We sell kits to pilots who fly long distances by live video, and they want a 10 inch FPV quadcopter frame. We supply it with video unit, camera and antenna leads fitted; the buyer adds motors, propellers, flight boards, GPS and battery.

1. Volume: 500 kits a year.
2. Four 254 mm propellers, not overlapping: at least 10 mm between tips, and 5 mm from tips to frame.
3. Motors about 31 mm across, held by four M3 screws on a 16 to 19 mm circle, with a shaft clip up to 6 mm across. Peak thrust is 20 N each.
4. A 1.2 kg six-cell battery, strapped on top, must not slide. Take-off mass is 2.2 kg.
5. At most 330 g as supplied.
6. Without propellers and antennas it fits a case 340 mm long, 390 mm wide and 60 mm high.
7. Flight boards: 30.5 mm square pattern, M3, stacked up to 18 mm high.
8. Video unit: 33.5 x 33.5 x 13 mm, four M2 threads underneath on a 25.5 mm square, side ports reachable, cooling air from below. The same bay must also accept 20 mm (M2) and 30.5 mm (M3) boards.
9. Camera: 20 mm wide, two M2 threads in each side, 16 mm apart. Tilt is set by hand, without tools, from 10 to 35 degrees up, and stays put in flight.
10. Places for an 18 x 18 x 6 mm GPS module facing the sky, two SMA bulkhead antenna jacks pointing apart, and a T-shaped control aerial 4 mm thick.
11. A broken arm is changed in the field with one hex key, leaving the other arms and the electronics in place.
12. Use is outdoors, with damp grass and hard landings.

Our shop routes, mills, turns, laser-cuts, bends sheet, prints plastics and moulds small runs. Regular suppliers cover sheet stock, castings, extrusions, mouldings, fasteners and electronics.

The designer's answer:

**Where the propellers let the body be**

The propellers fix the plan. I put the motors on a 406 mm diagonal, with the arms 48.7 degrees off the long axis. Each motor is then 134 mm fore or aft and 152.5 mm to the side. Front and rear motors are 268 mm apart, so the tips pass with 14 mm between them. A 390 mm diagonal at the same angle would leave 3.4 mm, which fails the 10 mm asked.

A plain 45 degree cross is the obvious alternative. On the same diagonal it brings the tips to about 3.6 mm from the front corner of the top plate. At 48.7 degrees that gap is about 9 mm, and the discs also stand further to the side of the camera's view.

The body is a narrow sandwich: a deck, eight standoffs and a top plate. The battery goes on top, the flight boards at the centre, the video unit behind them and the camera in the nose. GPS and antennas go behind the rear standoffs, inside the length of the arm tips.

**Arms that come out alone**

One thick plate with four arms would save screws, but one broken arm would scrap it. I use four separate arms, gripped between the deck above and a clamp plate below.

The plates' ears reach 50 mm from the centre, so thrust acts on a lever of 203 - 50 = 153 mm, a moment of 20 x 0.153 = 3.1 N m. The arm there is 15.7 x 7 mm, which gives 24 MPa. At the ear screw's hole, with 12.8 mm of width left and a 158.5 mm lever, it is 30 MPa if the plates carry nothing. Bending goes with the cube of thickness, so a 5 mm arm would bend 2.7 times as far as this 7 mm one.

Two M3 screws hold each arm from below, in press nuts in the deck. One passes through the ear. The other, 35 mm long, carries on 23 mm above the deck as a post for the flight boards. The arm's root is a fork round this second screw. Ease that screw, take out the ear screw, and the arm slides out. Both take a 2 mm key. The roots are mitred and lie 0.04 mm apart, so each arm is keyed between its neighbours. One shape serves all four corners, with two arms turned over.

At 0.6 N m an M3 screw pulls about 0.6 / (0.2 x 0.003) = 1,000 N. Thrust asks 3.06 / 0.0285 = 107 N of the inner screw, even if it works alone.

**The sheet, and what it costs in stiffness**

Deck, clamp plate and top plate are 2.5 mm phenolic laminate, the camera plates 2 mm and the arms 7 mm. It is light, insulates the boards and lets radio through. All are drilled and routed, which needs no dies at 500 kits a year and asks only for round inside corners.

Stiffness is its weak side. With a modulus of about 7 GPa, an arm bends 20 x 153³ / (3 x 7,000 x 449) = 7.6 mm at full thrust, and slightly more with its taper. I estimate that it rings near 24 Hz with a motor on, slow enough to upset the flight controller. Carbon-epoxy at about 55 GPa would bend about 1 mm. I therefore size the sections for carbon, and a frame that is to fly must be cut from it, to these same outlines. Carbon conducts, so the boards then need insulating from it.

**Thirty millimetres between the plates**

The tilted camera sets the height. At 40 degrees its case reaches 25 mm above the deck underneath the top plate, so a 25 mm standoff leaves it no room. I buy knurled aluminium standoffs, 5 mm in diameter and 30 mm long, with M3 threads. The hood's front edge rises higher, into a notch in the top plate.

At full thrust the craft pulls 80 / 2.2 = 36 m/s², and the battery presses with 44 N. Taken at mid-span between the middle standoffs, 67.5 mm apart, that is 0.74 N m. The plate is whole just there; across the windows beside it 20.6 mm remains, so the stress is at most about 35 MPa. Countersunk screws keep the top flush. A 1 mm EPDM pad, engraved with crossed grooves and cut by laser, is there to stop the battery sliding.

**A tilt with no knob**

Clamping the camera with its side screws would need a key, and the lower pair sit behind the front standoffs. I leave the screws tight for good and let silicone do the holding. The camera pivots on its lower screws, and the upper pair run in curved slots, giving 5 to 40 degrees. Shoulder screws seat hard on the camera. A moulded silicone damper lines each slot and pivot hole, and its pips press on the camera by 0.25 mm.

The camera's weight asks under 0.016 x 9.81 x 0.01 = 0.002 N m. I estimate the friction at 0.15 N m, about 10 N on the hood. The screw heads are only 0.6 mm high and pass the standoffs with 0.4 mm to spare.

**Everything that needs sky**

One tail mount carries GPS, antennas and control aerial. Moulding it would need side cores for the raked antenna bosses and the clips, so it is sintered from PA12 powder. Slit sleeves grip the two rear standoffs. The GPS snaps into a pocket on a back sloping at 35 degrees, and the two jacks point 60 degrees apart. Two spring jaws on each side hold the control aerial.

**Leads**

The camera cable runs forward from the video unit between the stack screws. The straight line is already about 131 mm, and about 135 mm over the flight boards once they are in, so the camera is bought with a 150 mm lead. Two 1.13 mm coaxial leads go back into the hollow tail mount. The buyer's flight controller supplies the video unit, which draws 10 W at most.

**Building it, and opening it again**

Press the nuts into the deck, then fit standoffs and video unit. Hang the clamp plate on the stack screws, slide in the arms, start the ear screws and tighten all eight. Fit the jacks to the tail mount, press it down the rear standoffs and snap on the leads. Screw the camera between its plates, stand that group in the deck's slots, lay the cable and close the top plate. The pad goes on last, and leaves every top screw reachable.

**Check against the brief**

1. Volume: met; only the silicone damper needs a mould.
2. Propellers: met, 14 mm between tips and about 9 mm to the frame.
3. Motors: the mounting is met. Strength is met: 30 MPa, about doubled at the hole's edge, against some 100 MPa for phenolic and several hundred for carbon. Stiffness is missed in phenolic; flying frames need carbon.
4. Battery: strength in flight met at about 35 MPa, against the same limits. The strap isn't in the model yet; grip is to be tested with it.
5. Mass: 294 g by estimate in phenolic, but not shown for carbon. The sheet parts fill about 135 cm³, so carbon at 1.6 g/cm³ instead of 1.4 adds 135 x 0.2 = 27 g. That makes 321 g, with 9 g left for the strap, feet, spacers and the boards' insulation. This is too close for an estimate: a carbon kit must be weighed, and its plates lightened if it is over.
6. Case: met, 306 x 347 x 51 mm over arm tips and jacks.
7. Flight boards: met; press nut, boards and a plain nut take 1.5 + 18 + 2.4 = 21.9 mm of the 23 mm of screw above the deck.
8. Video bay: met for all three patterns. A diamond window under the unit is meant to admit air, and both sides are open. But the case lies flat over that window, so cooling at 10 W isn't shown: it needs spacers underneath, longer screws and a temperature test.
9. Camera: range met, 5 to 40 degrees; holding to be tested.
10. GPS, jacks and aerial: met. An aerial thinner than 4 mm needs a cable tie as well.
11. Arm change: met, two screws and one 2 mm key, besides the motor's own screws.
12. Outdoor use and hard landings: open. The blackened screws and press nuts would rust and must be stainless, the electronics need a coating, and the craft lands on its screw heads until feet are added. All this is then to be tested.

Four more weak spots remain, and whether the first two suit the pilots has still to be asked. Changing the camera means removing two standoffs or the top plate. A camera with a shorter lead will not reach. The press nuts bear on the deck with 135 MPa, so their screws should be retightened after the first flights, and the nuts need a wider flange before release. At low tilt the hood stands about 3 mm ahead of its side plates and takes a nose strike first, so the plates must be drawn further forward.

The model that follows still has phenolic plates and arms. No kit goes out to pilots until they are changed to carbon.

design.py (build123d, millimetres) builds the pieces and their assembly, and ends with product, the parts list, where each made piece names the folder of its shop programs. Its other words: bodies: what moves as one, the first standing still; joins: how the copies of a body hold; joints: a tree, each at 0 in the pose drawn; holds_by: the pair that keeps a setting, or hand, or load; stops: copies that meet at the end of a range; cables: drawn only; order: each copy with the way it comes from, and how far; show: about six seconds of the product at work; carries: the load of its use; yearly: how many are made in a year; spec: the ratings, loads, sizes and flows of such a product; tools: tool points with their payload.

FILE: design.py
"""Ten inch long-range FPV quadcopter frame, with its video unit, camera and antenna jacks."""

import math

from build123d import *

# The nose points to +x. Outlines are lists of corners (x, y, radius); those of symmetric plates give the left half.

# Materials
CARBON_SHEET = "T700 carbon fibre in epoxy, 3K twill faces, 0/90 plies along x"  # what the sections are sized for, and a flying frame needs
LAMINATE = "phenolic laminate"
NYLON = "PA12"

# Holes and screws
M3, M2 = 3, 2
M3_PITCH, M2_PITCH = 0.5, 0.4
M3_CLEAR, M2_CLEAR = 3.2, 2.2
M3_KEY, M2_KEY = 2, 1.5
HEAD_EDGE, LEAD_IN = 0.2, 0.3
BUTTON_D, BUTTON_H, BUTTON_FLAT_D, BUTTON_DOME_R = 5.7, 1.65, 2.6, 3.6  # ISO 7380 M3
SINK_D, SINK_H, SINK_HEAD_D = 6, 1.5, 5.8  # DIN 7991 M3, 90 degrees
CAP_D, CAP_H = 3.8, 2  # ISO 4762 M2
LOW_HEAD_D, LOW_HEAD_H = 4.5, 0.6  # low enough to pass behind the front standoffs
SHOULDER_D, SHOULDER_L = 3, 4  # a camera screw's shoulder seats hard on the camera, and sets the damper's squeeze
ARM_SCREW_L, STACK_SCREW_L = 14, 35
POST_SCREW_L, VIDEO_SCREW_L, CAMERA_SCREW_L = 8, 6, 4
NUT_D, NUT_H = 5.2, 1.5
NUT_SEAT_D, NUT_SHANK_D, NUT_SHANK_L, NUT_TEETH, NUT_FLUTE_D = 4.2, 4.3, 2, 16, 0.4  # the knurl bites into its seat

# Levels above the table
PLATE_T, ARM_T, POST_H = 2.5, 7, 30
CLAMP_Z = BUTTON_H
ARM_Z = CLAMP_Z + PLATE_T
DECK_Z = ARM_Z + ARM_T
BAY_Z = DECK_Z + PLATE_T
TOP_Z = BAY_Z + POST_H
PAD_Z = TOP_Z + PLATE_T

# Arms
WHEELBASE, ARM_ANGLE = 406, 48.7
MOTOR_R = WHEELBASE / 2
STACK = 30.5  # flight stack, 30.5 x 30.5 M3
EAR_SCREW_R = 44.5
ROOT_HALF_W, ROOT_GAP, FORK_R = 8.4, 0.02, 1.5  # each mitred root is keyed in the vee of its two neighbours
ARM_BORE = 3.1  # a close fit on the ear screw and the stack screw
MOTOR_PAD = [(-17, 6.1, 16), (-9.7, 11.7, 1.5), (-5.5, 11.7, 1.5), (-4.3, 10.4, 1.5), (4.3, 10.4, 1.5), (5.5, 11.7, 1.5),
             (9.2, 11.7, 2), (11.3, 10, 3), (24.3, 4.1, 4), (26.3, 0, 5)]  # from the motor's axis
MOTOR_BORE, MOTOR_CIRCLES = 6.2, (16, 19)  # motor face: four M3 on a circle of 16 to 19
TIP_HOLE_X, TIP_HOLE_L, TIP_HOLE_W, TIP_HOLE_R = 15.3, 8, 5.4, 2.1

# Standoffs
POST_D, POST_CHAMFER = 5, 0.15
KNURL_COUNT, KNURL_PITCH, KNURL_DEPTH, KNURL_FILL, KNURL_MARGIN = 10, 3, 0.2, 0.8, 3  # diamonds round the post, and their pitch along it
POST_THREAD_L, POST_DRILL_L, POST_DRILL_D = 7, 9, 2.5
POST_Y, MID_POST_X, NOSE_POST_X = 17.5, 33.75, 96.5
TAIL_POST_X, TAIL_POST_Y = -99.75, 11

# Plates
CORNER_R = 1
TAIL_END = [(-77, 16.2, 2), (-81.5, 18.6, 2), (-102.5, 14.6, 2), (-105.2, 8, 1.5)]
TOP_TAIL_NOTCH = [(-103.5, 6.7, 1.5), (-96, 5.8, 1.5), (-94.3, 0, 3)]
TAIL_WINDOW = [(-92, 3.4), (-73, 3.4), (-79.5, 10.5), (-92, 7.7)]
EAR = [(39.3, 32, 1.5), (28, 42.4, 1), (8, 23.2, 4)]
WAIST_WINDOW = [(-5.8, 19.7), (0, 13.3), (5.8, 19.7)]
DECK_NOTCH = (100.5, 8, 2)  # under the camera
DECK_NOSE = [DECK_NOTCH, (107.3, 9, 1.5), (106.5, 17.7, 1.5), (92.8, 21.9, 2), (87, 16.2, 3), (61, 16.2, 2), (59, 17.7, 2)]
DECK_FLANK = [(41, 18.7, 3), (35.5, 23.5, 3), (35.2, 27.3, 3)]
DECK_CHEVRON = [(55.3, 9.6), (65.8, 9.6), (72.4, 3), (60.3, 3)]
DECK_CHEVRON_PITCH = 24.5
DECK_NOSE_WINDOW = [(33.5, 3), (47.6, 3), (41, 9.8), (33.5, 8)]
DECK_DIAMOND = [(-45.2, 0), (-37.5, -4.2), (-29.8, 0), (-37.5, 4.2)]
DECK_VENT_X = -22.25  # a second diamond further aft cools the video unit
VIDEO_X, VIDEO_PATTERN, SMALL_PATTERN = -59.75, 25.5, 20  # video bay: 25.5 and 20 square M2, 30.5 square M3
LARGE_PATTERN_X = -66.25
CLAMP_END = (24, 14.5, 4)
TOP_EDGE = [(93, 8.7, 1.5), (102.3, 10.8, 1), (102.6, 13.7, 2), (98.7, 21.2, 2), (92.5, 21.2, 3), (85.5, 16.9, 3), (43, 16.9, 2),
            (38.8, 21.2, 2), (28.5, 21.2, 2), (25, 18, 2), (-25, 18, 2), (-28.3, 21.2, 2), (-39.8, 21.2, 2), (-43.5, 17.4, 2)]
PAD_WINDOWS = [[(-63.8, 11.2), (-57, 3.5), (-46.7, 3.5), (-41.2, 11.2)],
               [(-31.5, 3.5), (-4.6, 3.5), (-10.5, 11.2), (-26, 11.2)],
               [(4.6, 11.2), (10.3, 3.5), (23.3, 3.5), (27.2, 11.2)]]
TOP_NOSE_WINDOWS = [[(35, 3.7), (58, 3.7), (50, 11), (39, 11)], [(63, 11), (70.2, 3.7), (83.8, 3.7), (76.8, 11)]]

# Battery pad
PAD_T = 1
GRAIN_PITCH, GRAIN_ANGLES, GRAIN_W, GRAIN_DEPTH = 2, (45, -45), 0.25, 0.3
PAD_EDGE = [(33.2, 0, 1), (37.9, 9.8, 1), (27.5, 17.7, 2), (-28.3, 17.7, 2), (-MID_POST_X, 12.5, 3), (-38.7, 16.8, 2),
            (-77.2, 15.6, 1), (-77.2, 12.8, 1), (-64.6, 0, 1)]

# Camera plates: x as in the frame, y up from the deck
CHEEK_Y, CHEEK_T, RELIEF_D = 11.5, 2, 1.5
TAB_PLAY, TAB_SIDE_PLAY = 0.1, 0.15  # each side; the sheet may be 0.2 over its thickness
TOP_TAB = (81.9, 93.3)
DECK_TAB = (98, 104.5)  # over the fillets at its root
ROOT_RELIEF_W, ROOT_RELIEF_DEPTH = 2.2, 1.2  # lets the top plate seat beside the tab
CHEEK_FRONT = [(107.3, 0, 0), (112, 4.3, 1.5), (112.3, 9.3, 1.5), (108.8, 11.8, 1.5), (107.4, 15.6, 1.5), (109.6, 17.9, 1), (102.2, POST_H, 0)]
CHEEK_BACK = [(68, POST_H, 0), (70.5, 23.6, 1.5), (83, 20.2, 2), (86.2, 14, 1.5), (91.3, 12.5, 1.5), (95, 3, 2), (95, 0, 0)]
SPARE_HOLE = (100.3, 16.3)  # left empty with this camera

# Camera and its dampers
PIVOT_X, PIVOT_H, CAMERA_SCREW_PITCH = 98.8, 7.6, 16
TILT, TILT_MIN, TILT_MAX = 27, 5, 40
CAMERA_W, CAMERA_FRONT = 20, 16.5  # 20 mm camera bay
CAMERA_H, CAMERA_BACK, CAMERA_SHOULDER, CAMERA_R, CAMERA_BEVEL, CAMERA_THREAD_L = 23.3, -7.5, 4, 2, 1.5, 5
HOOD_W, HOOD_H, HOOD_R, HOOD_EDGE_R, HOOD_SCOOP = 19, 18.5, 6.5, 0.6, 1.2
LENS_D, LENS_T, LENS_RIM_T, LENS_SEAT = 14, 1.8, 0.6, 2.2
CAMERA_EDGE, HOOD_SCREW_X, HOOD_SCREW_D = 0.4, 5.6, 1.4
CAMERA_LEAD_L = 150  # between the two cases; the camera's usual lead is too short for the rear bay
FLANGE_W, RIM_W = 6.2, 5.2  # the damper's flange lies on the plate's inner face, its rim on the outer one
COLLAR_W, FLANGE_T, LEG_W = 4, 1.25, 4
PINCH = 0.1  # each wall of the damper's slot on the screw's shoulder
PIP_R, PIP_PITCH, PIP_COUNT, SQUEEZE = 0.8, 2, 5, 0.25  # the pips press on the camera's side

# Video unit
VIDEO_W, VIDEO_H, VIDEO_R, VIDEO_SEAM_H = 33.5, 13, 3.5, 10.7
LID_BEVEL, LID_SCREW_D, LID_SCREW_KEY, COVER_L, COVER_W, SEAM, RECESS = 1.2, 3.5, 1.3, 6.2, 7.8, 0.3, 0.8
VENT_W, VENT_H, VENT_PITCH, VENT_Z, VENT_COUNT, VENT_BAR_H = 1.1, 3.8, 1.85, 7.7, 14, 0.6
CONTACT_BAY, CONTACT, CONTACT_PITCH, CONTACT_COUNT, CONTACT_Y = (2.2, 9), (1.6, 1), 1.7, 5, 2.1
PLUG_BAY, PLUG_BAY_Y = (1.2, 14), 3.2
HEEL_X, HEEL_H = 12, 3
PORT_Z, PORT_DEPTH = 3.4, 2.5
USB_C, USB_C_TONGUE, CARD_SLOT = (8.4, 2.6), (6.7, 0.7), (11.5, 1.3)  # USB type C and microSD
LINK_BUTTON, LINK_BUTTON_AT, LAMP_D, LAMP_AT = (2.4, 1.4), (-6.8, 8.2), 0.8, (-4, 8.5)
RIM_NOTCH, RIM_NOTCH_PITCH = (1.6, 3), 21
SUPPLY_SOCKET, VIDEO_THREAD_L = (8, 3), 4.5
PLUG_YS, PLUG_H, PLUG_D, PLUG_L = (7.6, 1), 9.4, 2.2, 3
CABLE_Y, CABLE_H = 3, 10.3

# Tail mount: x and y as in the frame, z up from the deck
TAIL_X, TAIL_HALF_W, TAIL_END_H, TAIL_SLOPE, BRIDGE_X = -138.5, 10.7, 8.2, 35, -104
SLEEVE_R, SLEEVE_BLEND_R, TAIL_CORNER_R = 4, 4, 2.5
SLEEVE_BORE, RIB_CIRCLE, RIB_COUNT, RIB_R, RIB_LEAD = POST_D + 0.4, POST_D - 0.15, 3, 0.7, 0.5  # ribs grip the standoff's knurl
SLEEVE_SLIT = 0.6  # makes the sleeve's front a spring
HEX_PLAY, BOSS_BORE, BOSS_WALL = 0.25, 6.7, 4  # the jack's hexagon lies deep, in the boss's root
HOLLOW_X, HOLLOW_H = -116.4, 15
GPS_W, GPS_R, GPS_RIM = 18.3, 0.5, 1.6  # takes an 18 x 18 x 6 GPS module (BN-180 size)
GPS_DEPTH, GPS_WINDOW = 6.25, (12.5, 8)  # the module's edges hold each lip 0.1 open; its plug and a push-out rod pass the window
LIP_L, LIP_H, LIP_REACH = 8.5, 0.9, 0.4
AERIAL_X, AERIAL_H, AERIAL_D, AERIAL_SLIT = -114, 4.5, 4.4, 1.8  # takes a T aerial 4 thick; down to 2.2 it is caught, and tied
JAW_ROOT_H, JAW_NOSE_H, JAW_LAND, JAW_T, JAW_TIP_T = 14, 3, 0.5, 1.3, 0.6  # the slit lies between two spring jaws
JAW_SKIN, JAW_GAP, JAW_SWING = 1.2, 0.5, 1.8  # they hang free behind the side wall's outer skin, with a gap along both flanks
TIE_X, TIE_H, TIE_D = -107.4, 3.6, 2.8
BOSS_AT, BOSS_D, BOSS_L, BOSS_EDGE_R, BOSS_BLEND_R = (-116.6, 9.6, 28.2), 12, 14, 0.5, 2
JACK_RAKE, JACK_SPLAY = 30, 30

# Antenna jacks: SMA bulkhead, 1/4-36 UNS
SMA_D, SMA_PITCH, SMA_AF, SMA_L = 6.35, 25.4 / 36, 8, 13
SMA_MOUTH_D, SMA_MOUTH_L, SMA_PIN_D, SMA_PIN_L = 4.6, 1.9, 1, 4.5
SMA_HEX_H, FERRULE_D, FERRULE_L = 2, 2.6, 3.5
SMA_WASHER_D, SMA_WASHER_BORE, SMA_WASHER_T, SMA_NUT_H = 9.5, 6.5, 0.5, 1.8

ON_BASE = (Align.CENTER, Align.CENTER, Align.MIN)
HANGING = (Align.CENTER, Align.CENTER, Align.MAX)


def turned(x, y, angle):
    c, s = math.cos(math.radians(angle)), math.sin(math.radians(angle))
    return x * c - y * s, x * s + y * c


def square(x, side):
    return [(x + i * side / 2, j * side / 2) for i in (1, -1) for j in (1, -1)]


def other_side(corners):
    return [(x, -y, *r) for x, y, *r in reversed(corners)]


def other_end(corners):
    return [(-x, y, *r) for x, y, *r in reversed(corners)]


def whole(half):
    return half + other_side([corner for corner in half if corner[1]])


def pairs(windows):
    return [*windows, *map(other_side, windows)]


def shifted(corners, dx):
    return [(x + dx, y, *r) for x, y, *r in corners]


def outline(*loops):
    """Faces within straight edges and round corners."""
    with BuildSketch(mode=Mode.PRIVATE) as sketch:
        for loop in loops:
            corners = [(*corner, CORNER_R)[:3] for corner in loop]
            if sum(a[0] * b[1] - b[0] * a[1] for a, b in zip(corners, corners[1:] + corners[:1])) < 0:
                corners.reverse()
            with BuildLine():
                FilletPolyline([c[:2] for c in corners], radius=[c[2] for c in corners], close=True)
            make_face()
    return sketch.sketch


def tab_slots(tab):
    """Slots for the camera plates' tabs, with a relief in each corner."""
    length, width = tab[1] - tab[0] + 2 * TAB_PLAY, CHEEK_T + 2 * TAB_SIDE_PLAY
    with BuildSketch(mode=Mode.PRIVATE) as sketch:
        with Locations([(sum(tab) / 2, side * (CHEEK_Y + CHEEK_T / 2)) for side in (1, -1)]):
            Rectangle(length, width)
            with GridLocations(length - RELIEF_D, width, 2, 2):
                Circle(RELIEF_D / 2)
    return sketch.sketch


STACK_SCREWS = square(0, STACK)
EAR_SCREWS = [turned(EAR_SCREW_R, 0, angle) for angle in (ARM_ANGLE, -ARM_ANGLE, 180 - ARM_ANGLE, 180 + ARM_ANGLE)]
POSTS = [(x, side * y) for x, y in ((NOSE_POST_X, POST_Y), (MID_POST_X, POST_Y), (-MID_POST_X, POST_Y), (TAIL_POST_X, TAIL_POST_Y)) for side in (1, -1)]
VIDEO_SCREWS = square(VIDEO_X, VIDEO_PATTERN)
PAD_REACH = max(math.hypot(x, y) for x, y, _ in PAD_EDGE)
TILT_MID, TILT_SPAN = (TILT_MIN + TILT_MAX) / 2, TILT_MAX - TILT_MIN


def make_arm():
    """Along +x from the frame's centre. Turned over, the same piece is the mirrored arm."""
    # The root forks round the stack screw: with that eased and the ear screw out, a broken arm slides out
    cos, sin = turned(1, 0, ARM_ANGLE)
    screw_x, screw_y = turned(STACK / 2, STACK / 2, -ARM_ANGLE)
    fork_x, fork_left, fork_right = screw_x + ARM_BORE / 2, screw_y + ARM_BORE / 2, screw_y - ARM_BORE / 2
    root = [*(((ROOT_GAP + y * sin) / cos, y) for y in (ROOT_HALF_W, fork_left)),
            (fork_x, fork_left, FORK_R), (fork_x, fork_right, FORK_R),
            *(((ROOT_GAP - y * cos) / sin, y) for y in (fork_right, -ROOT_HALF_W))]
    # The tip hole is an oval of four arcs.
    end_x = TIP_HOLE_L / 2 - TIP_HOLE_R
    flank_rise = TIP_HOLE_W / 2 - TIP_HOLE_R
    flank_y = (end_x**2 - flank_rise**2) / (2 * flank_rise)
    blend = Vector(end_x, 0) + Vector(end_x, flank_y).normalized() * TIP_HOLE_R
    with BuildPart() as arm:
        extrude(outline(root + whole(shifted(MOTOR_PAD, MOTOR_R))[::-1]), ARM_T)
        with BuildSketch(Plane.XY.shift_origin((MOTOR_R + TIP_HOLE_X, 0))):
            with BuildLine():
                ThreePointArc((blend.X, -blend.Y), (TIP_HOLE_L / 2, 0), blend)
                ThreePointArc(blend, (0, TIP_HOLE_W / 2), (-blend.X, blend.Y))
                ThreePointArc((-blend.X, blend.Y), (-TIP_HOLE_L / 2, 0), -blend)
                ThreePointArc(-blend, (0, -TIP_HOLE_W / 2), (blend.X, -blend.Y))
            make_face()
        extrude(amount=ARM_T, mode=Mode.SUBTRACT)
        with BuildSketch(Plane.XY.shift_origin((MOTOR_R, 0))):
            Circle(MOTOR_BORE / 2)
            with PolarLocations(sum(MOTOR_CIRCLES) / 4, 4, start_angle=45):
                SlotCenterToCenter((MOTOR_CIRCLES[1] - MOTOR_CIRCLES[0]) / 2, M3_CLEAR)
        extrude(amount=ARM_T, mode=Mode.SUBTRACT)
        with Locations((EAR_SCREW_R, 0)):
            Hole(ARM_BORE / 2)
    return arm.part


def make_deck():
    waist = DECK_FLANK + EAR
    windows = pairs([TAIL_WINDOW, WAIST_WINDOW, DECK_NOSE_WINDOW, DECK_CHEVRON, shifted(DECK_CHEVRON, DECK_CHEVRON_PITCH)])
    with BuildPart() as deck:
        extrude(outline(whole(DECK_NOSE + waist + other_end(waist) + TAIL_END)), PLATE_T)
        extrude(outline(*windows, DECK_DIAMOND, shifted(DECK_DIAMOND, DECK_VENT_X)), PLATE_T, mode=Mode.SUBTRACT)
        extrude(tab_slots(DECK_TAB), PLATE_T, mode=Mode.SUBTRACT)
        with Locations(STACK_SCREWS + EAR_SCREWS):
            Hole(NUT_SEAT_D / 2)
        with Locations(POSTS + square(LARGE_PATTERN_X, STACK)):
            Hole(M3_CLEAR / 2)
        with Locations(VIDEO_SCREWS + square(VIDEO_X, SMALL_PATTERN)):
            Hole(M2_CLEAR / 2)
    return deck.part


def make_clamp_plate():
    quarter = [CLAMP_END] + EAR
    with BuildPart() as plate:
        extrude(outline(whole(quarter + other_end(quarter))), PLATE_T)
        extrude(outline(*pairs([WAIST_WINDOW])), PLATE_T, mode=Mode.SUBTRACT)
        with Locations(STACK_SCREWS + EAR_SCREWS):
            Hole(M3_CLEAR / 2)
    return plate.part


def make_top_plate():
    with BuildPart() as plate:
        extrude(outline(whole(TOP_EDGE + TAIL_END + TOP_TAIL_NOTCH)), PLATE_T)
        extrude(outline(*pairs([TAIL_WINDOW, *PAD_WINDOWS, *TOP_NOSE_WINDOWS])), PLATE_T, mode=Mode.SUBTRACT)
        extrude(tab_slots(TOP_TAB), PLATE_T, mode=Mode.SUBTRACT)
        with Locations([(x, y, PLATE_T) for x, y in POSTS]):
            CounterSinkHole(M3_CLEAR / 2, SINK_D / 2, counter_sink_angle=90)
    return plate.part


def make_camera_plate():
    back, front = TOP_TAB
    floor, tip = POST_H - ROOT_RELIEF_DEPTH, POST_H + PLATE_T
    top_tab = [(front + ROOT_RELIEF_W, POST_H, 0), (front + ROOT_RELIEF_W, floor), (front, floor), (front, tip, LEAD_IN),
               (back, tip, LEAD_IN), (back, floor), (back - ROOT_RELIEF_W, floor), (back - ROOT_RELIEF_W, POST_H, 0)]
    back, front = DECK_TAB[0] + CORNER_R, DECK_TAB[1] - CORNER_R
    deck_tab = [(back, 0), (back, -PLATE_T, LEAD_IN), (front, -PLATE_T, LEAD_IN), (front, 0)]
    with BuildPart() as plate:
        extrude(outline(CHEEK_FRONT + top_tab + CHEEK_BACK + deck_tab), CHEEK_T)
        with BuildSketch():
            with BuildLine(mode=Mode.PRIVATE):
                swing = CenterArc((PIVOT_X, PIVOT_H), CAMERA_SCREW_PITCH, 90 + TILT_MIN, TILT_SPAN)
            SlotArc(swing, COLLAR_W)
        extrude(amount=CHEEK_T, mode=Mode.SUBTRACT)
        with Locations((PIVOT_X, PIVOT_H)):
            Hole(COLLAR_W / 2)
        with Locations(SPARE_HOLE):
            Hole(M2_CLEAR / 2)
    return plate.part


def make_camera_damper():
    """A double grommet, 45 Shore A, drawn free. About the pivot; z = 0 is the camera plate's inner face."""
    gap = CHEEK_Y - CAMERA_W / 2
    with BuildLine(mode=Mode.PRIVATE):
        swing = CenterArc((0, 0), CAMERA_SCREW_PITCH, 90 - TILT_SPAN / 2, TILT_SPAN)
    with BuildPart() as damper:
        # Flange, leg and eye lie just clear of the camera, and only the pips press on it
        with BuildSketch():
            SlotArc(swing, FLANGE_W)
            Rectangle(LEG_W, CAMERA_SCREW_PITCH, align=(Align.CENTER, Align.MIN))
            Circle(FLANGE_W / 2)
        extrude(amount=-FLANGE_T)
        with Locations((0, CAMERA_SCREW_PITCH / 2, PIP_R - gap - SQUEEZE)), GridLocations(0, PIP_PITCH, 1, PIP_COUNT):
            Sphere(PIP_R)
        # Collars line the slot and the pivot hole, and their rims lie under the heads: no screw touches the plate
        with BuildSketch():
            SlotArc(swing, COLLAR_W)
            Circle(COLLAR_W / 2)
        extrude(amount=CHEEK_T)
        with BuildSketch(Plane.XY.offset(CHEEK_T)):
            SlotArc(swing, RIM_W)
            Circle(LOW_HEAD_D / 2)
        extrude(amount=SHOULDER_L - gap - CHEEK_T)
        with BuildSketch():
            SlotArc(swing, SHOULDER_D - 2 * PINCH)
            Circle(SHOULDER_D / 2)
        extrude(amount=SHOULDER_L, both=True, mode=Mode.SUBTRACT)
    return damper.part


def make_standoff():
    """Bought: diamond knurled between two plain ends, M3 in both."""
    point = POST_DRILL_D / 2 / math.tan(math.radians(59))
    end = [(0, POST_DRILL_L + point), (POST_DRILL_D / 2, POST_DRILL_L), (POST_DRILL_D / 2, POST_THREAD_L), (M3 / 2, POST_THREAD_L),
           (M3 / 2, 0), (POST_D / 2 - POST_CHAMFER, 0), (POST_D / 2, POST_CHAMFER)]
    half_w, half_l = KNURL_FILL * math.pi * POST_D / KNURL_COUNT / 2, KNURL_FILL * KNURL_PITCH / 2
    rows = round(2 * (POST_H - 2 * KNURL_MARGIN) / KNURL_PITCH)
    with BuildPart() as dent:
        with BuildSketch(Plane.YZ.offset(POST_D / 2)):
            Polygon((half_w, 0), (0, half_l), (-half_w, 0), (0, -half_l), align=None)
        extrude(amount=-KNURL_DEPTH, taper=45)
    with BuildPart() as post:
        with BuildSketch(Plane.XZ):
            Polygon(end + [(r, POST_H - z) for r, z in reversed(end)], align=None)
        revolve(axis=Axis.Z)
        with Locations([Location((0, 0, KNURL_MARGIN + k * KNURL_PITCH / 2), (0, 0, k * 180 / KNURL_COUNT)) for k in range(1, rows)]):
            with PolarLocations(0, KNURL_COUNT):
                add(dent.part, mode=Mode.SUBTRACT)
    return post.part


def jack_plane(side):
    """The face of an antenna boss, with z along the jack."""
    rake, splay = math.radians(JACK_RAKE), math.radians(JACK_SPLAY)
    along = (-math.sin(rake) * math.cos(splay), side * math.sin(splay), math.cos(rake) * math.cos(splay))
    return Plane((BOSS_AT[0], side * BOSS_AT[1], BOSS_AT[2]), x_dir=(math.cos(rake), 0, math.sin(rake)), z_dir=along)


def make_tail_mount():
    """As tall as the standoffs, between deck and top plate. Drawn free: the sleeves spring open on the standoffs."""
    back = Plane((TAIL_X, 0, TAIL_END_H), x_dir=(1, 0, 0), z_dir=(0, 0, 1)).rotated((0, -TAIL_SLOPE, 0))
    post, bosses = (TAIL_POST_X, TAIL_POST_Y), [jack_plane(1), jack_plane(-1)]
    hollow_half_w, gps_x = TAIL_POST_Y - SLEEVE_R, GPS_RIM + GPS_W / 2
    blend_x, blend_y = TAIL_POST_X - SLEEVE_R / math.sqrt(2), TAIL_POST_Y + SLEEVE_R / math.sqrt(2)
    flanks = [(*post, 0), (blend_x, blend_y, 0), (blend_x - blend_y + TAIL_HALF_W, TAIL_HALF_W, SLEEVE_BLEND_R), (TAIL_X, TAIL_HALF_W, TAIL_CORNER_R)]
    lip = [(-LIP_H, LIP_L, GPS_W / 2 + 0.1, TAIL_HALF_W), (0, LIP_L, GPS_W / 2 - LIP_REACH, TAIL_HALF_W),
           (LIP_H, LIP_L - 3 * LIP_H, GPS_W / 2, TAIL_HALF_W - LIP_H / 2)]
    clip, seat, nose = Plane.XZ.shift_origin((AERIAL_X, 0, 0)).offset(-hollow_half_w), AERIAL_D / 2, AERIAL_SLIT / 2
    jaw = [(seat, 0, 0), (seat + JAW_TIP_T, 0, 0), (seat + JAW_T, JAW_ROOT_H, 0), (seat, JAW_ROOT_H, 0),
           (seat, JAW_NOSE_H + seat - nose, CORNER_R), (nose, JAW_NOSE_H, 0), (nose, JAW_NOSE_H - JAW_LAND, 0)]
    jaw_room, jaw_room_w = [(seat + JAW_TIP_T + JAW_SWING, 0, 0), (seat + JAW_T + JAW_GAP, JAW_ROOT_H, 0)], TAIL_HALF_W - JAW_SKIN - hollow_half_w
    with BuildPart() as rib:
        Cylinder(RIB_R, POST_H, align=ON_BASE)
        chamfer(rib.edges().filter_by(GeomType.CIRCLE), RIB_LEAD)
    with BuildPart() as mount:
        # Wedge, and the left antenna boss blended into it
        extrude(outline(whole(flanks)), POST_H)
        split(bisect_by=back, keep=Keep.BOTTOM)
        with Locations(bosses[0]):
            Cylinder(BOSS_D / 2, BOSS_L, align=HANGING, rotation=(0, 0, 180))
        fillet(mount.edges(Select.NEW), BOSS_BLEND_R)
        fillet(mount.faces().sort_by_distance(bosses[0].origin)[0].edges(), BOSS_EDGE_R)
        # Sleeve: its sprung front presses the standoff onto the two rear ribs
        with Locations(post):
            Cylinder(SLEEVE_R, POST_H, align=ON_BASE)
            Hole(SLEEVE_BORE / 2)
            Box(SLEEVE_SLIT, SLEEVE_R, POST_H, align=(Align.MIN, Align.MAX, Align.MIN), mode=Mode.SUBTRACT)
            with PolarLocations(RIB_CIRCLE / 2 + RIB_R, RIB_COUNT):
                add(rib.part)
        # Clip for the control aerial: a notch, two jaws with a lead-in behind the skin, and a hole for a cable tie
        with BuildSketch(clip):
            with Locations((0, AERIAL_H)):
                Circle(seat)
                Rectangle(AERIAL_D, AERIAL_H, align=(Align.CENTER, Align.MAX))
            with Locations((TIE_X - AERIAL_X, TIE_H)):
                Circle(TIE_D / 2)
        extrude(amount=-2 * SLEEVE_R, mode=Mode.SUBTRACT)
        extrude(clip.offset(JAW_GAP) * outline(jaw_room + other_end(jaw_room)), -JAW_GAP - jaw_room_w, mode=Mode.SUBTRACT)
        extrude(clip * outline(jaw, other_end(jaw)), JAW_GAP - jaw_room_w)
        # The right half mirrors the left
        split(bisect_by=Plane.XZ, keep=Keep.BOTTOM)
        mirror(about=Plane.XZ)
        # A hexagonal way in for each jack
        with Locations(bosses):
            Cylinder(BOSS_BORE / 2, BOSS_L, align=HANGING, mode=Mode.SUBTRACT)
        with BuildSketch([face.offset(-BOSS_WALL) for face in bosses]):
            RegularPolygon((SMA_AF + HEX_PLAY) / 2, 6, major_radius=False)
        extrude(amount=-BOSS_L, mode=Mode.SUBTRACT)
        # The hollow for the leads is open below and in front
        with BuildSketch(Plane.XZ):
            Polygon((HOLLOW_X, 0), (TAIL_POST_X, 0), (TAIL_POST_X, POST_H), (BRIDGE_X, POST_H),
                    (BRIDGE_X, HOLLOW_H + BRIDGE_X - HOLLOW_X), (HOLLOW_X, HOLLOW_H), align=None)
        extrude(amount=hollow_half_w, both=True, mode=Mode.SUBTRACT)
        # GPS pocket, its two lips, and the window from under the module's middle into the hollow
        with BuildSketch(back):
            with Locations((gps_x, 0)):
                RectangleRounded(GPS_W, GPS_W, GPS_R)
        extrude(amount=-GPS_DEPTH, mode=Mode.SUBTRACT)
        for side in (1, -1):
            for rise, length, inner, outer in lip:
                with BuildSketch(back.offset(rise)):
                    with Locations((gps_x, side * (inner + outer) / 2)):
                        Rectangle(length, outer - inner)
            loft(ruled=True)
        with BuildSketch(back.offset(-GPS_DEPTH)):
            with Locations((GPS_RIM + GPS_W, 0)):
                RectangleRounded(*GPS_WINDOW, CORNER_R, align=(Align.MAX, Align.CENTER))
        extrude(amount=-HOLLOW_H, mode=Mode.SUBTRACT)
    return mount.part


def pad_face():
    with BuildSketch(mode=Mode.PRIVATE) as sketch:
        add(outline(whole(PAD_EDGE)))
        add(outline(*pairs(PAD_WINDOWS)), mode=Mode.SUBTRACT)
    return sketch.sketch


def grain_lines(angle):
    """The places of one set of parallel grooves, each along its own x."""
    count = int(PAD_REACH / GRAIN_PITCH)
    return [Rot(0, 0, angle) * Pos(0, k * GRAIN_PITCH) for k in range(-count, count + 1)]


def make_battery_pad():
    """Cut from self-adhesive sheet; crossed grooves leave diamonds that grip the battery."""
    face = pad_face()
    with BuildPart() as pad:
        extrude(face, PAD_T - GRAIN_DEPTH)
        with BuildSketch(Plane.XY.offset(PAD_T - GRAIN_DEPTH)):
            add(face)
            for angle in GRAIN_ANGLES:
                with Locations(grain_lines(angle)):
                    Rectangle(2 * PAD_REACH, GRAIN_W, mode=Mode.SUBTRACT)
        extrude(amount=GRAIN_DEPTH)
    return pad.part


def make_video_unit():
    """Bought: the case of the transmitter, with its vents, ports and tapped feet."""
    half, corners = VIDEO_W / 2, square(0, VIDEO_PATTERN)
    vents = [((k - (VENT_COUNT - 1) / 2) * VENT_PITCH, VENT_Z) for k in range(VENT_COUNT)]
    left, right = Plane((0, half, 0), x_dir=(-1, 0, 0), z_dir=(0, 1, 0)), Plane.XZ.offset(half)
    with BuildPart() as unit:
        with BuildSketch():
            RectangleRounded(VIDEO_W, VIDEO_W, VIDEO_R)
        extrude(amount=VIDEO_H)
        chamfer(unit.edges().group_by(Axis.Z)[-1], LID_BEVEL)
        chamfer(unit.edges().group_by(Axis.Z)[0], LID_BEVEL / 2)
        # Seam of the lid, cover of the camera plug, and the lid's four screws
        with BuildSketch(Plane.XY.offset(VIDEO_SEAM_H)):
            Rectangle(VIDEO_W + SEAM, VIDEO_W + SEAM)
            RectangleRounded(VIDEO_W - 2 * SEAM, VIDEO_W - 2 * SEAM, VIDEO_R - SEAM, mode=Mode.SUBTRACT)
        extrude(amount=SEAM, mode=Mode.SUBTRACT)
        with BuildSketch(Plane.XY.offset(VIDEO_H)):
            with Locations((half - COVER_L / 2 + SEAM, CABLE_Y)):
                Rectangle(COVER_L + 2 * SEAM, COVER_W + 2 * SEAM)
                Rectangle(COVER_L, COVER_W, mode=Mode.SUBTRACT)
            with Locations(corners):
                Circle(LID_SCREW_D / 2 + SEAM)
                Circle(LID_SCREW_D / 2, mode=Mode.SUBTRACT)
                RegularPolygon(LID_SCREW_KEY / 2, 6, major_radius=False)
        extrude(amount=-RECESS, mode=Mode.SUBTRACT)
        # The lid is cut back over the contacts in front and the antenna plugs behind
        with BuildSketch(Plane.XY.offset(VIDEO_H)):
            with Locations((half, CONTACT_Y)):
                Rectangle(*CONTACT_BAY, align=(Align.MAX, Align.CENTER))
            with Locations((-half, PLUG_BAY_Y)):
                Rectangle(*PLUG_BAY, align=(Align.MIN, Align.CENTER))
        extrude(amount=VIDEO_SEAM_H - VIDEO_H, mode=Mode.SUBTRACT)
        with Locations((half - CONTACT_BAY[0] / 2, CONTACT_Y, VIDEO_SEAM_H)), GridLocations(0, CONTACT_PITCH, 1, CONTACT_COUNT):
            Box(*CONTACT, RECESS, align=ON_BASE)
        # Left: vents and the USB-C socket
        with BuildSketch(left):
            with Locations(vents):
                Rectangle(VENT_W, VENT_H)
            with Locations((0, PORT_Z)):
                SlotOverall(*USB_C)
                Rectangle(*USB_C_TONGUE, mode=Mode.SUBTRACT)
        extrude(amount=-PORT_DEPTH, mode=Mode.SUBTRACT)
        # Right: vents, link button, lamp and the microSD slot
        with BuildSketch(right):
            with Locations(vents[:2] + vents[5:]):
                Rectangle(VENT_W, VENT_H)
            with Locations((0, PORT_Z)):
                Rectangle(*CARD_SLOT)
            with Locations(LINK_BUTTON_AT):
                SlotOverall(*LINK_BUTTON)
            with Locations(LAMP_AT):
                Circle(LAMP_D / 2)
        extrude(amount=-PORT_DEPTH, mode=Mode.SUBTRACT)
        # A bar runs behind the middle of each row of vents
        for side, row in ((left, vents), (right, vents[5:])):
            with BuildSketch(side.offset(-SEAM)):
                with Locations(row):
                    Rectangle(VENT_W, VENT_BAR_H)
            extrude(amount=SEAM - PORT_DEPTH)
        # Notches in the lower rim, and its stepped corners
        with BuildSketch(left, right):
            with GridLocations(RIM_NOTCH_PITCH, 0, 2, 1):
                Rectangle(*RIM_NOTCH, align=(Align.CENTER, Align.MIN))
        extrude(amount=-RECESS, mode=Mode.SUBTRACT)
        with BuildSketch():
            with Locations(square(0, HEEL_X + half)):
                Rectangle(half - HEEL_X, half - HEEL_X)
            RectangleRounded(VIDEO_W - 2 * RECESS, VIDEO_W - 2 * RECESS, VIDEO_R - RECESS, mode=Mode.SUBTRACT)
        extrude(amount=HEEL_H, mode=Mode.SUBTRACT)
        # Supply socket in front, antenna sockets behind, tapped holes underneath
        with BuildSketch(Plane.YZ.offset(half)):
            with Locations((0, PORT_Z)):
                Rectangle(*SUPPLY_SOCKET)
        extrude(amount=-PORT_DEPTH, mode=Mode.SUBTRACT)
        with BuildSketch(Plane.YZ.offset(-half)):
            with Locations([(y, PLUG_H) for y in PLUG_YS]):
                Circle(PLUG_D / 2)
        extrude(amount=PLUG_L / 2, mode=Mode.SUBTRACT)
        with Locations(corners):
            Cylinder(M2 / 2, VIDEO_THREAD_L, align=ON_BASE, mode=Mode.SUBTRACT)
    return unit.part


def make_camera():
    """Bought: looks along +x, with the origin between its two lower screw holes."""
    lens_axis = (0, CAMERA_SCREW_PITCH / 2)
    scoop_r = ((LENS_D / 2 + HOOD_EDGE_R) ** 2 + HOOD_SCOOP**2) / (2 * HOOD_SCOOP)
    with BuildPart() as camera:
        with BuildSketch(Plane.YZ.offset(CAMERA_BACK)):
            with Locations(lens_axis):
                RectangleRounded(CAMERA_W, CAMERA_H, CAMERA_R)
        extrude(amount=CAMERA_SHOULDER - CAMERA_BACK)
        chamfer(camera.edges().group_by(Axis.X)[0], CAMERA_BEVEL)
        chamfer(camera.edges().group_by(Axis.X)[-1], CAMERA_EDGE)
        with BuildSketch(Plane.YZ.offset(CAMERA_SHOULDER)):
            with Locations(lens_axis):
                RectangleRounded(HOOD_W, HOOD_H, HOOD_R)
        extrude(amount=CAMERA_FRONT - CAMERA_SHOULDER)
        fillet(camera.edges().group_by(Axis.X)[-1], HOOD_EDGE_R)
        # The hood's sides are scooped out of the field of view
        with BuildSketch(Plane.XZ):
            with Locations((CAMERA_FRONT - HOOD_SCOOP + scoop_r, lens_axis[1])):
                Circle(scoop_r)
        extrude(amount=CAMERA_W, both=True, mode=Mode.SUBTRACT)
        with BuildSketch(Plane.YZ.offset(CAMERA_FRONT)):
            with Locations(lens_axis):
                Circle(LENS_D / 2)
        extrude(amount=-LENS_SEAT, mode=Mode.SUBTRACT)
        # Head of the hood's screw
        with BuildSketch(Plane.XY.offset(lens_axis[1] + HOOD_H / 2)):
            with Locations((HOOD_SCREW_X, 0)):
                Circle(HOOD_SCREW_D / 2 + SEAM)
                Circle(HOOD_SCREW_D / 2, mode=Mode.SUBTRACT)
        extrude(amount=-RECESS, mode=Mode.SUBTRACT)
        with BuildSketch(Plane.XZ.offset(CAMERA_W / 2), Plane.XZ.offset(CAMERA_THREAD_L - CAMERA_W / 2)):
            with Locations((0, 0), (0, CAMERA_SCREW_PITCH)):
                Circle(M2 / 2)
        extrude(amount=-CAMERA_THREAD_L, mode=Mode.SUBTRACT)
    return camera.part


def make_lens():
    """The camera's front glass."""
    with BuildPart() as lens:
        with BuildSketch(Plane.XZ):
            with BuildLine():
                Polyline((0, LENS_T), (0, 0), (LENS_D / 2, 0), (LENS_D / 2, LENS_RIM_T))
                TangentArc((0, LENS_T), (LENS_D / 2, LENS_RIM_T), tangent=(1, 0))
            make_face()
        revolve(axis=Axis.Z)
    return lens.part


def socket_screw(head, d, length, key, dome_r=None):
    """head: its corners (r, z) from the shank outward and up; the last side is a dome if that has a radius."""
    top, point = head[-1][1], d / 10
    with BuildPart() as screw:
        with BuildSketch(Plane.XZ):
            with BuildLine():
                Polyline(head[-1], (0, top), (0, -length), (d / 2 - point, -length), (d / 2, point - length), *head[:-1])
                if dome_r:
                    RadiusArc(head[-1], head[-2], dome_r)
                else:
                    Line(head[-1], head[-2])
            make_face()
        revolve(axis=Axis.Z)
        with BuildSketch(Plane.XY.offset(top)):
            RegularPolygon(key / 2, 6, major_radius=False)
        extrude(amount=-0.6 * key, mode=Mode.SUBTRACT)
    return screw.part


def button_screw(length):
    head = [(M3 / 2, 0), (BUTTON_D / 2, 0), (BUTTON_D / 2, HEAD_EDGE), (BUTTON_FLAT_D / 2, BUTTON_H)]
    return socket_screw(head, M3, length, M3_KEY, BUTTON_DOME_R)


def make_arm_screw():
    return button_screw(ARM_SCREW_L)


def make_stack_screw():
    return button_screw(STACK_SCREW_L)


def make_deck_screw():
    return button_screw(POST_SCREW_L)


def make_top_screw():
    head = [(M3 / 2, -SINK_H), (SINK_HEAD_D / 2, (SINK_HEAD_D - SINK_D) / 2), (SINK_HEAD_D / 2, 0)]
    return socket_screw(head, M3, POST_SCREW_L, M3_KEY)


def make_video_screw():
    head = [(M2 / 2, 0), (CAP_D / 2, 0), (CAP_D / 2, CAP_H - HEAD_EDGE), (CAP_D / 2 - HEAD_EDGE, CAP_H)]
    return socket_screw(head, M2, VIDEO_SCREW_L, M2_KEY)


def make_camera_screw():
    """z = 0 is the end of the shoulder, which bears on the camera."""
    top = SHOULDER_L + LOW_HEAD_H
    head = [(M2 / 2, 0), (SHOULDER_D / 2, 0), (SHOULDER_D / 2, SHOULDER_L), (LOW_HEAD_D / 2, SHOULDER_L),
            (LOW_HEAD_D / 2, top - HEAD_EDGE), (LOW_HEAD_D / 2 - HEAD_EDGE, top)]
    return socket_screw(head, M2, CAMERA_SCREW_L, M2_KEY)


def make_press_nut():
    with BuildPart() as nut:
        Cylinder(NUT_D / 2, NUT_H, align=ON_BASE)
        chamfer(nut.edges().group_by(Axis.Z)[-1], HEAD_EDGE)
        Cylinder(NUT_SHANK_D / 2, NUT_SHANK_L, align=HANGING)
        chamfer(nut.edges().group_by(Axis.Z)[0], LEAD_IN)
        with PolarLocations(NUT_SHANK_D / 2, NUT_TEETH, start_angle=180 / NUT_TEETH):
            Cylinder(NUT_FLUTE_D / 2, NUT_SHANK_L, align=HANGING, mode=Mode.SUBTRACT)
        Hole(M3 / 2)
    return nut.part


def make_antenna_jack():
    """z = 0 is the face of the hexagon that bears inside the boss."""
    with BuildPart() as jack:
        Cylinder(SMA_D / 2, SMA_L, align=ON_BASE)
        chamfer(jack.edges().group_by(Axis.Z)[-1], LEAD_IN)
        with BuildSketch():
            RegularPolygon(SMA_AF / 2, 6, major_radius=False)
        extrude(amount=-SMA_HEX_H)
        Cylinder(FERRULE_D / 2, SMA_HEX_H + FERRULE_L, align=HANGING)
        with Locations((0, 0, SMA_L)):
            CounterBoreHole(SMA_PIN_D / 2, SMA_MOUTH_D / 2, SMA_MOUTH_L, depth=SMA_PIN_L)
    return jack.part


def make_jack_washer():
    with BuildPart() as washer:
        Cylinder(SMA_WASHER_D / 2, SMA_WASHER_T, align=ON_BASE)
        Hole(SMA_WASHER_BORE / 2)
    return washer.part


def make_jack_nut():
    with BuildPart() as nut:
        with BuildSketch():
            RegularPolygon(SMA_AF / 2, 6, major_radius=False)
        extrude(amount=SMA_NUT_H)
        Cone(SMA_AF / 2 + SMA_NUT_H * math.sqrt(3), SMA_AF / 2, SMA_NUT_H, align=ON_BASE, mode=Mode.INTERSECT)
        Hole(SMA_D / 2)
    return nut.part


def make_antenna_plug():
    """Snap-on plug at the video unit's end of a pigtail; z = 0 is the unit's rear face."""
    with BuildPart() as plug:
        Cylinder(PLUG_D / 2, PLUG_L)
        chamfer(plug.edges().filter_by(GeomType.CIRCLE), LEAD_IN)
    return plug.part

# Places
ARM_PLACES = [Location((0, 0, ARM_Z), (0, 0, ARM_ANGLE)), Location((0, 0, DECK_Z), (180, 0, ARM_ANGLE)),
              Location((0, 0, DECK_Z), (180, 0, 180 + ARM_ANGLE)), Location((0, 0, ARM_Z), (0, 0, 180 + ARM_ANGLE))]
PIVOT = (PIVOT_X, 0, BAY_Z + PIVOT_H)
CAMERA_PLACE = Location(PIVOT, (0, -TILT, 0))
DAMPER_PLACES = [Location((PIVOT_X, side * CHEEK_Y, PIVOT[2]), (90, 0, TILT_MID)) * Rot(0, 90 + side * 90, 0) for side in (1, -1)]
CAMERA_SCREW_PLACES = [CAMERA_PLACE * Location((0, side * CAMERA_W / 2, z), (-90 * side, 0, 0))
                       for z in (0, CAMERA_SCREW_PITCH) for side in (1, -1)]
BOSS_PLACES = [Pos(0, 0, BAY_Z) * jack_plane(side).location for side in (1, -1)]
PLUG_PLACES = [Location((VIDEO_X - VIDEO_W / 2, y, BAY_Z + PLUG_H), (0, -90, 0)) for y in PLUG_YS]
FROM_BELOW = (180, 0, 0)

if __name__ == "__main__":
    arm, standoff, camera_plate, damper, press_nut = make_arm(), make_standoff(), make_camera_plate(), make_camera_damper(), make_press_nut()
    arm_screw, stack_screw, deck_screw, top_screw = make_arm_screw(), make_stack_screw(), make_deck_screw(), make_top_screw()
    video_screw, camera_screw = make_video_screw(), make_camera_screw()
    jack, jack_washer, jack_nut, plug = make_antenna_jack(), make_jack_washer(), make_jack_nut(), make_antenna_plug()
    assembly = Compound(children=[
        Location((0, 0, DECK_Z)) * make_deck(),  # Deck-1
        *[place * arm for place in ARM_PLACES],  # Arm
        Location((0, 0, CLAMP_Z)) * make_clamp_plate(),  # Clamp plate-1
        *[Location((x, y, BAY_Z)) * press_nut for x, y in STACK_SCREWS + EAR_SCREWS],  # Press nut
        *[Location((x, y, CLAMP_Z), FROM_BELOW) * stack_screw for x, y in STACK_SCREWS],  # Stack screw
        *[Location((x, y, CLAMP_Z), FROM_BELOW) * arm_screw for x, y in EAR_SCREWS],  # Arm screw
        *[Location((x, y, BAY_Z)) * standoff for x, y in POSTS],  # Standoff
        *[Location((x, y, DECK_Z), FROM_BELOW) * deck_screw for x, y in POSTS],  # Deck screw
        Location((0, 0, TOP_Z)) * make_top_plate(),  # Top plate-1
        *[Location((x, y, PAD_Z)) * top_screw for x, y in POSTS],  # Top screw
        Location((0, 0, PAD_Z)) * make_battery_pad(),  # Battery pad-1
        *[Location((0, y, BAY_Z), (90, 0, 0)) * camera_plate for y in (CHEEK_Y + CHEEK_T, -CHEEK_Y)],  # Camera plate
        *[place * damper for place in DAMPER_PLACES],  # Camera damper
        CAMERA_PLACE * make_camera(),  # Camera-1
        CAMERA_PLACE * Location((CAMERA_FRONT - LENS_SEAT, 0, CAMERA_SCREW_PITCH / 2), (0, 90, 0)) * make_lens(),  # Lens-1
        *[place * camera_screw for place in CAMERA_SCREW_PLACES],  # Camera screw
        Location((VIDEO_X, 0, BAY_Z)) * make_video_unit(),  # Video unit-1
        *[Location((x, y, DECK_Z), FROM_BELOW) * video_screw for x, y in VIDEO_SCREWS],  # Video screw
        Location((0, 0, BAY_Z)) * make_tail_mount(),  # Tail mount-1
        *[place * Pos(0, 0, -BOSS_WALL) * jack for place in BOSS_PLACES],  # Antenna jack
        *[place * jack_washer for place in BOSS_PLACES],  # Jack washer
        *[place * Pos(0, 0, SMA_WASHER_T) * jack_nut for place in BOSS_PLACES],  # Jack nut
        *[place * plug for place in PLUG_PLACES],  # Antenna plug
    ])


def copies(name, count):
    return [f"{name}-{k + 1}" for k in range(count)]


def thread(male, d, pitch, start, end):
    return {"male": male, "d": d, "pitch": pitch, "from": start, "to": end}


def lead(plug, boss, between):
    """A pigtail from its plug on the video unit to the ferrule of its jack."""
    along = boss.z_axis.direction
    ferrule = boss.position - along * (BOSS_WALL + SMA_HEX_H + FERRULE_L)
    return {"d": 1.13, "finish": "black rubber",
            "through": [["frame", plug.position - Vector(PLUG_L / 2, 0, 0), [-1, 0, 0]], *[["frame", at, way] for at, way in between], ["frame", ferrule, along]]}


CARBON, BLACK_STEEL = "#3e3e42 plastic", "blackened steel"
UP, DOWN, LEFT, RIGHT = [0, 0, 1], [0, 0, -1], [0, 1, 0], [0, -1, 0]
CAMERA_UNIT = f"HD FPV camera module, 20 mm, with {CAMERA_LEAD_L} mm coaxial lead"
THRUST, BATTERY_KG, BATTERY_X = 20, 1.2, -10  # estimates: newtons of one motor at full throttle, and a six-cell pack on the pad
JACK_WAYS = [place.z_axis.direction for place in BOSS_PLACES]

product = {
    "name": "10 inch long-range FPV quadcopter frame",
    "yearly": 500,
    "pieces": {
        "Deck": {"folder": "deck", "material": LAMINATE, "finish": CARBON},
        "Arm": {"folder": "arm", "material": LAMINATE, "finish": CARBON},
        "Clamp plate": {"folder": "clamp_plate", "material": LAMINATE, "finish": CARBON},
        "Top plate": {"folder": "top_plate", "material": LAMINATE, "finish": CARBON},
        "Camera plate": {"folder": "camera_plate", "material": LAMINATE, "finish": CARBON},
        "Standoff": {"bought": f"knurled round standoff M3 x {POST_H}, {POST_D} outside, female-female", "material": "aluminium", "finish": "black anodised", "grams": 1.2,
                     "threads": [thread(False, M3, M3_PITCH, [0, 0, 0], [0, 0, POST_THREAD_L]),
                                 thread(False, M3, M3_PITCH, [0, 0, POST_H], [0, 0, POST_H - POST_THREAD_L])]},
        "Tail mount": {"folder": "tail_mount", "material": NYLON, "finish": "#1e1e20 plastic"},
        "Battery pad": {"folder": "battery_pad", "material": "rubber EPDM", "finish": "#2c2c2e rubber"},
        "Camera damper": {"folder": "camera_damper", "material": "silicone", "finish": "#a3161f plastic"},
        "Stack screw": {"bought": f"ISO7380 M3x{STACK_SCREW_L}", "finish": BLACK_STEEL},
        "Arm screw": {"bought": f"ISO7380 M3x{ARM_SCREW_L}", "finish": BLACK_STEEL},
        "Deck screw": {"bought": f"ISO7380 M3x{POST_SCREW_L}", "finish": BLACK_STEEL},
        "Video screw": {"bought": f"ISO4762 M2x{VIDEO_SCREW_L}", "finish": BLACK_STEEL},
        "Top screw": {"bought": f"DIN 7991 countersunk socket screw M3 x {POST_SCREW_L}", "material": "steel", "finish": BLACK_STEEL, "grams": 0.5,
                      "threads": [thread(True, M3, M3_PITCH, [0, 0, -SINK_H], [0, 0, -POST_SCREW_L])]},
        "Camera screw": {"bought": f"low head shoulder screw {SHOULDER_D} x {SHOULDER_L}, M2, with thread lock patch", "material": "steel", "finish": BLACK_STEEL, "grams": 0.4,
                         "threads": [thread(True, M2, M2_PITCH, [0, 0, 0], [0, 0, -CAMERA_SCREW_L])]},
        "Press nut": {"bought": "knurled press nut M3 for laminates", "material": "steel", "finish": BLACK_STEEL, "grams": 0.3,
                      "threads": [thread(False, M3, M3_PITCH, [0, 0, NUT_H], [0, 0, -NUT_SHANK_L])]},
        "Video unit": {"bought": "HD video air unit 7.4 to 26.4 V 10 W, 25.5 mm mount", "material": "aluminium", "finish": "#242427 paint", "grams": 17,
                       "threads": [thread(False, M2, M2_PITCH, [x, y, 0], [x, y, VIDEO_THREAD_L]) for x, y in square(0, VIDEO_PATTERN)]},
        "Camera": {"bought": CAMERA_UNIT, "material": "aluminium", "finish": "#38383b paint", "grams": 15.5,
                   "threads": [thread(False, M2, M2_PITCH, [0, side * CAMERA_W / 2, z], [0, side * (CAMERA_W / 2 - CAMERA_THREAD_L), z])
                               for side in (1, -1) for z in (0, CAMERA_SCREW_PITCH)]},
        "Lens": {"bought": CAMERA_UNIT, "material": "glass", "finish": "clear", "grams": 0.5},
        "Antenna jack": {"bought": "SMA bulkhead jack on 1.13 mm coaxial lead", "material": "brass", "finish": "gold", "grams": 2.7,
                         "threads": [thread(True, SMA_D, SMA_PITCH, [0, 0, 0], [0, 0, SMA_L])]},
        "Jack washer": {"bought": "SMA washer 1/4 inch", "material": "brass", "finish": "gold", "grams": 0.15},
        "Jack nut": {"bought": "SMA nut 1/4-36", "material": "brass", "finish": "gold", "grams": 0.35,
                     "threads": [thread(False, SMA_D, SMA_PITCH, [0, 0, 0], [0, 0, SMA_NUT_H])]},
        "Antenna plug": {"bought": "U.FL plug on 1.13 mm coaxial lead", "material": "brass", "finish": "gold", "grams": 0.1},
    },
    "bodies": {"frame": ["Deck-1"], "camera": ["Camera-1", "Lens-1", *copies("Camera screw", 4)]},
    "joins": [*[[nut, "Deck-1", "press"] for nut in copies("Press nut", 8)],
              *[[plug, "Video unit-1", "press"] for plug in copies("Antenna plug", 2)],  # they snap on
              *[["Tail mount-1", post, "press"] for post in copies("Standoff", 8)[-2:]],  # by its slit sleeves
              ["Battery pad-1", "Top plate-1", "glue"]],  # by its adhesive back
    # The tilt is set by hand, with no tool. The screws stay tight; the dampers' pips and pinched slots keep it with about 0.15 N m.
    "joints": [{"name": "camera tilt", "type": "hinge", "on": "frame", "moves": "camera", "at": PIVOT, "axis": RIGHT,
                "range": [TILT_MIN - TILT, TILT_MAX - TILT], "holds_by": ["Camera damper-1", "Camera-1"]}],
    "stops": [{"joint": "camera tilt", "at": end - TILT, "between": ["Camera screw-3", "Camera damper-1"]} for end in (TILT_MIN, TILT_MAX)],
    # Supply: 7.4 to 26.4 V, 1.4 A at most, from the buyer's flight controller into the video unit's six-way socket.
    # That lead, its fusing and the battery are the buyer's. Rotor wash through the open bay cools the unit.
    # Camera: fed and read by the video unit through the 2 mm coaxial bundle, which bows in the front bay as slack for the tilt.
    # Antennas: two 50 ohm leads from the video unit to the SMA jacks. The kit has no motors, brakes or stop button.
    "cables": [
        {"d": 2, "finish": "black rubber", "through": [
            ["frame", [VIDEO_X + VIDEO_W / 2, CABLE_Y, BAY_Z + CABLE_H], [1, 0.3, -0.1]],
            ["frame", [-26, 10, BAY_Z + 6], [1, 0.05, 0]], ["frame", [13, 9, BAY_Z + 7], [1, -0.1, 0.05]],
            ["frame", [56, -6, BAY_Z + 18], [1, 0, 0]], ["frame", [76, 0, BAY_Z + 11], [1, 0.35, -0.35]],
            ["camera", (CAMERA_PLACE * Pos(CAMERA_BACK, CABLE_Y, CAMERA_SCREW_PITCH / 2)).position, CAMERA_PLACE.x_axis.direction]]},
        lead(PLUG_PLACES[0], BOSS_PLACES[0], [([-96, 3, BAY_Z + 7], [-1, -0.1, 0]), ([-106, 2.5, BAY_Z + 10], [-0.8, 0, 0.6])]),
        lead(PLUG_PLACES[1], BOSS_PLACES[1], [([-88, -4, BAY_Z + 8], [-1, -0.15, -0.05]), ([-104, -2.5, BAY_Z + 10], [-0.85, 0.05, 0.5])]),
    ],
    # M3 screws are tightened to 0.6 N m, M2 screws to 0.1, the jack nuts to 0.3. All get medium thread lock, which is no join here
    "order": [
        {"put": ["Deck-1"]},
        {"put": copies("Press nut", 8), "from": UP, "travel": 10},
        # Each screw stands through the deck on the driver, and is the pilot for its standoff
        *[step for screw, post in zip(copies("Deck screw", 8), copies("Standoff", 8)) for step in (
            {"put": [screw], "from": DOWN, "travel": 15}, {"put": [post], "from": UP, "travel": 10})],
        {"put": ["Video unit-1"], "from": UP, "travel": 35},
        {"put": copies("Video screw", 4), "from": DOWN, "travel": 15},
        # The clamp plate hangs on the stack screws, half a turn slack. Each arm slides in between the plates, with its fork
        # on a stack screw, and is pinned by its ear screw. Then all eight are tightened.
        {"put": ["Clamp plate-1"], "from": DOWN, "travel": 15},
        {"put": copies("Stack screw", 4), "from": DOWN, "travel": 40},
        *[step for k, place in enumerate(ARM_PLACES, 1) for step in (
            {"put": [f"Arm-{k}"], "from": place.x_axis.direction, "travel": 55}, {"put": [f"Arm screw-{k}"], "from": DOWN, "travel": 20})],
        {"group": "tail", "steps": [
            {"put": ["Tail mount-1"]},
            *[step for k, way in enumerate(JACK_WAYS, 1) for step in (
                {"put": [f"Antenna jack-{k}"], "path": [way * -20, [0, 0, -30]]},
                {"put": [f"Jack washer-{k}"], "from": way, "travel": 15},
                {"put": [f"Jack nut-{k}"], "from": way, "travel": 15})]]},
        {"put": ["@tail"], "from": UP, "travel": 35},
        {"put": copies("Antenna plug", 2), "from": [-1, 0, 0], "travel": 6},
        {"group": "left cheek", "steps": [{"put": ["Camera plate-1"]}, {"put": ["Camera damper-1"], "from": RIGHT, "travel": 10}]},
        {"group": "right cheek", "steps": [{"put": ["Camera plate-2"]}, {"put": ["Camera damper-2"], "from": LEFT, "travel": 10}]},
        {"group": "nose", "steps": [
            {"put": ["Camera-1", "Lens-1"]},
            {"put": ["@left cheek"], "from": LEFT, "travel": 10},
            {"put": ["Camera screw-1", "Camera screw-3"], "from": LEFT, "travel": 15},
            {"put": ["@right cheek"], "from": RIGHT, "travel": 10},
            {"put": ["Camera screw-2", "Camera screw-4"], "from": RIGHT, "travel": 15}]},
        {"put": ["@nose"], "from": UP, "travel": 40},
        {"put": ["Top plate-1"], "from": UP, "travel": 15},
        {"put": copies("Top screw", 8), "from": UP, "travel": 15},
        {"put": ["Battery pad-1"], "from": UP, "travel": 10},
    ],
    "show": [{"move": {"camera tilt": TILT_MIN - TILT}, "seconds": 1.5}, {"move": {"camera tilt": TILT_MAX - TILT}, "seconds": 2.5},
             {"move": {"camera tilt": 0}, "seconds": 2}],
    "carries": [{"on": ["Battery pad-1"], "newtons": 9.81 * BATTERY_KG}],
    "tools": [{"on": "Battery pad-1", "at": [BATTERY_X, 0, PAD_Z + PAD_T], "payload_kg": BATTERY_KG}],
    "spec": {"grams": 294, "size": [306, 347, None], "volts": 22.2, "watts": 10,
             "loads": [{"on": arm, "newtons": THRUST, "way": UP, "at": (place * Pos(MOTOR_R, 0, ARM_T / 2)).position}
                       for arm, place in zip(copies("Arm", 4), ARM_PLACES)]},
}
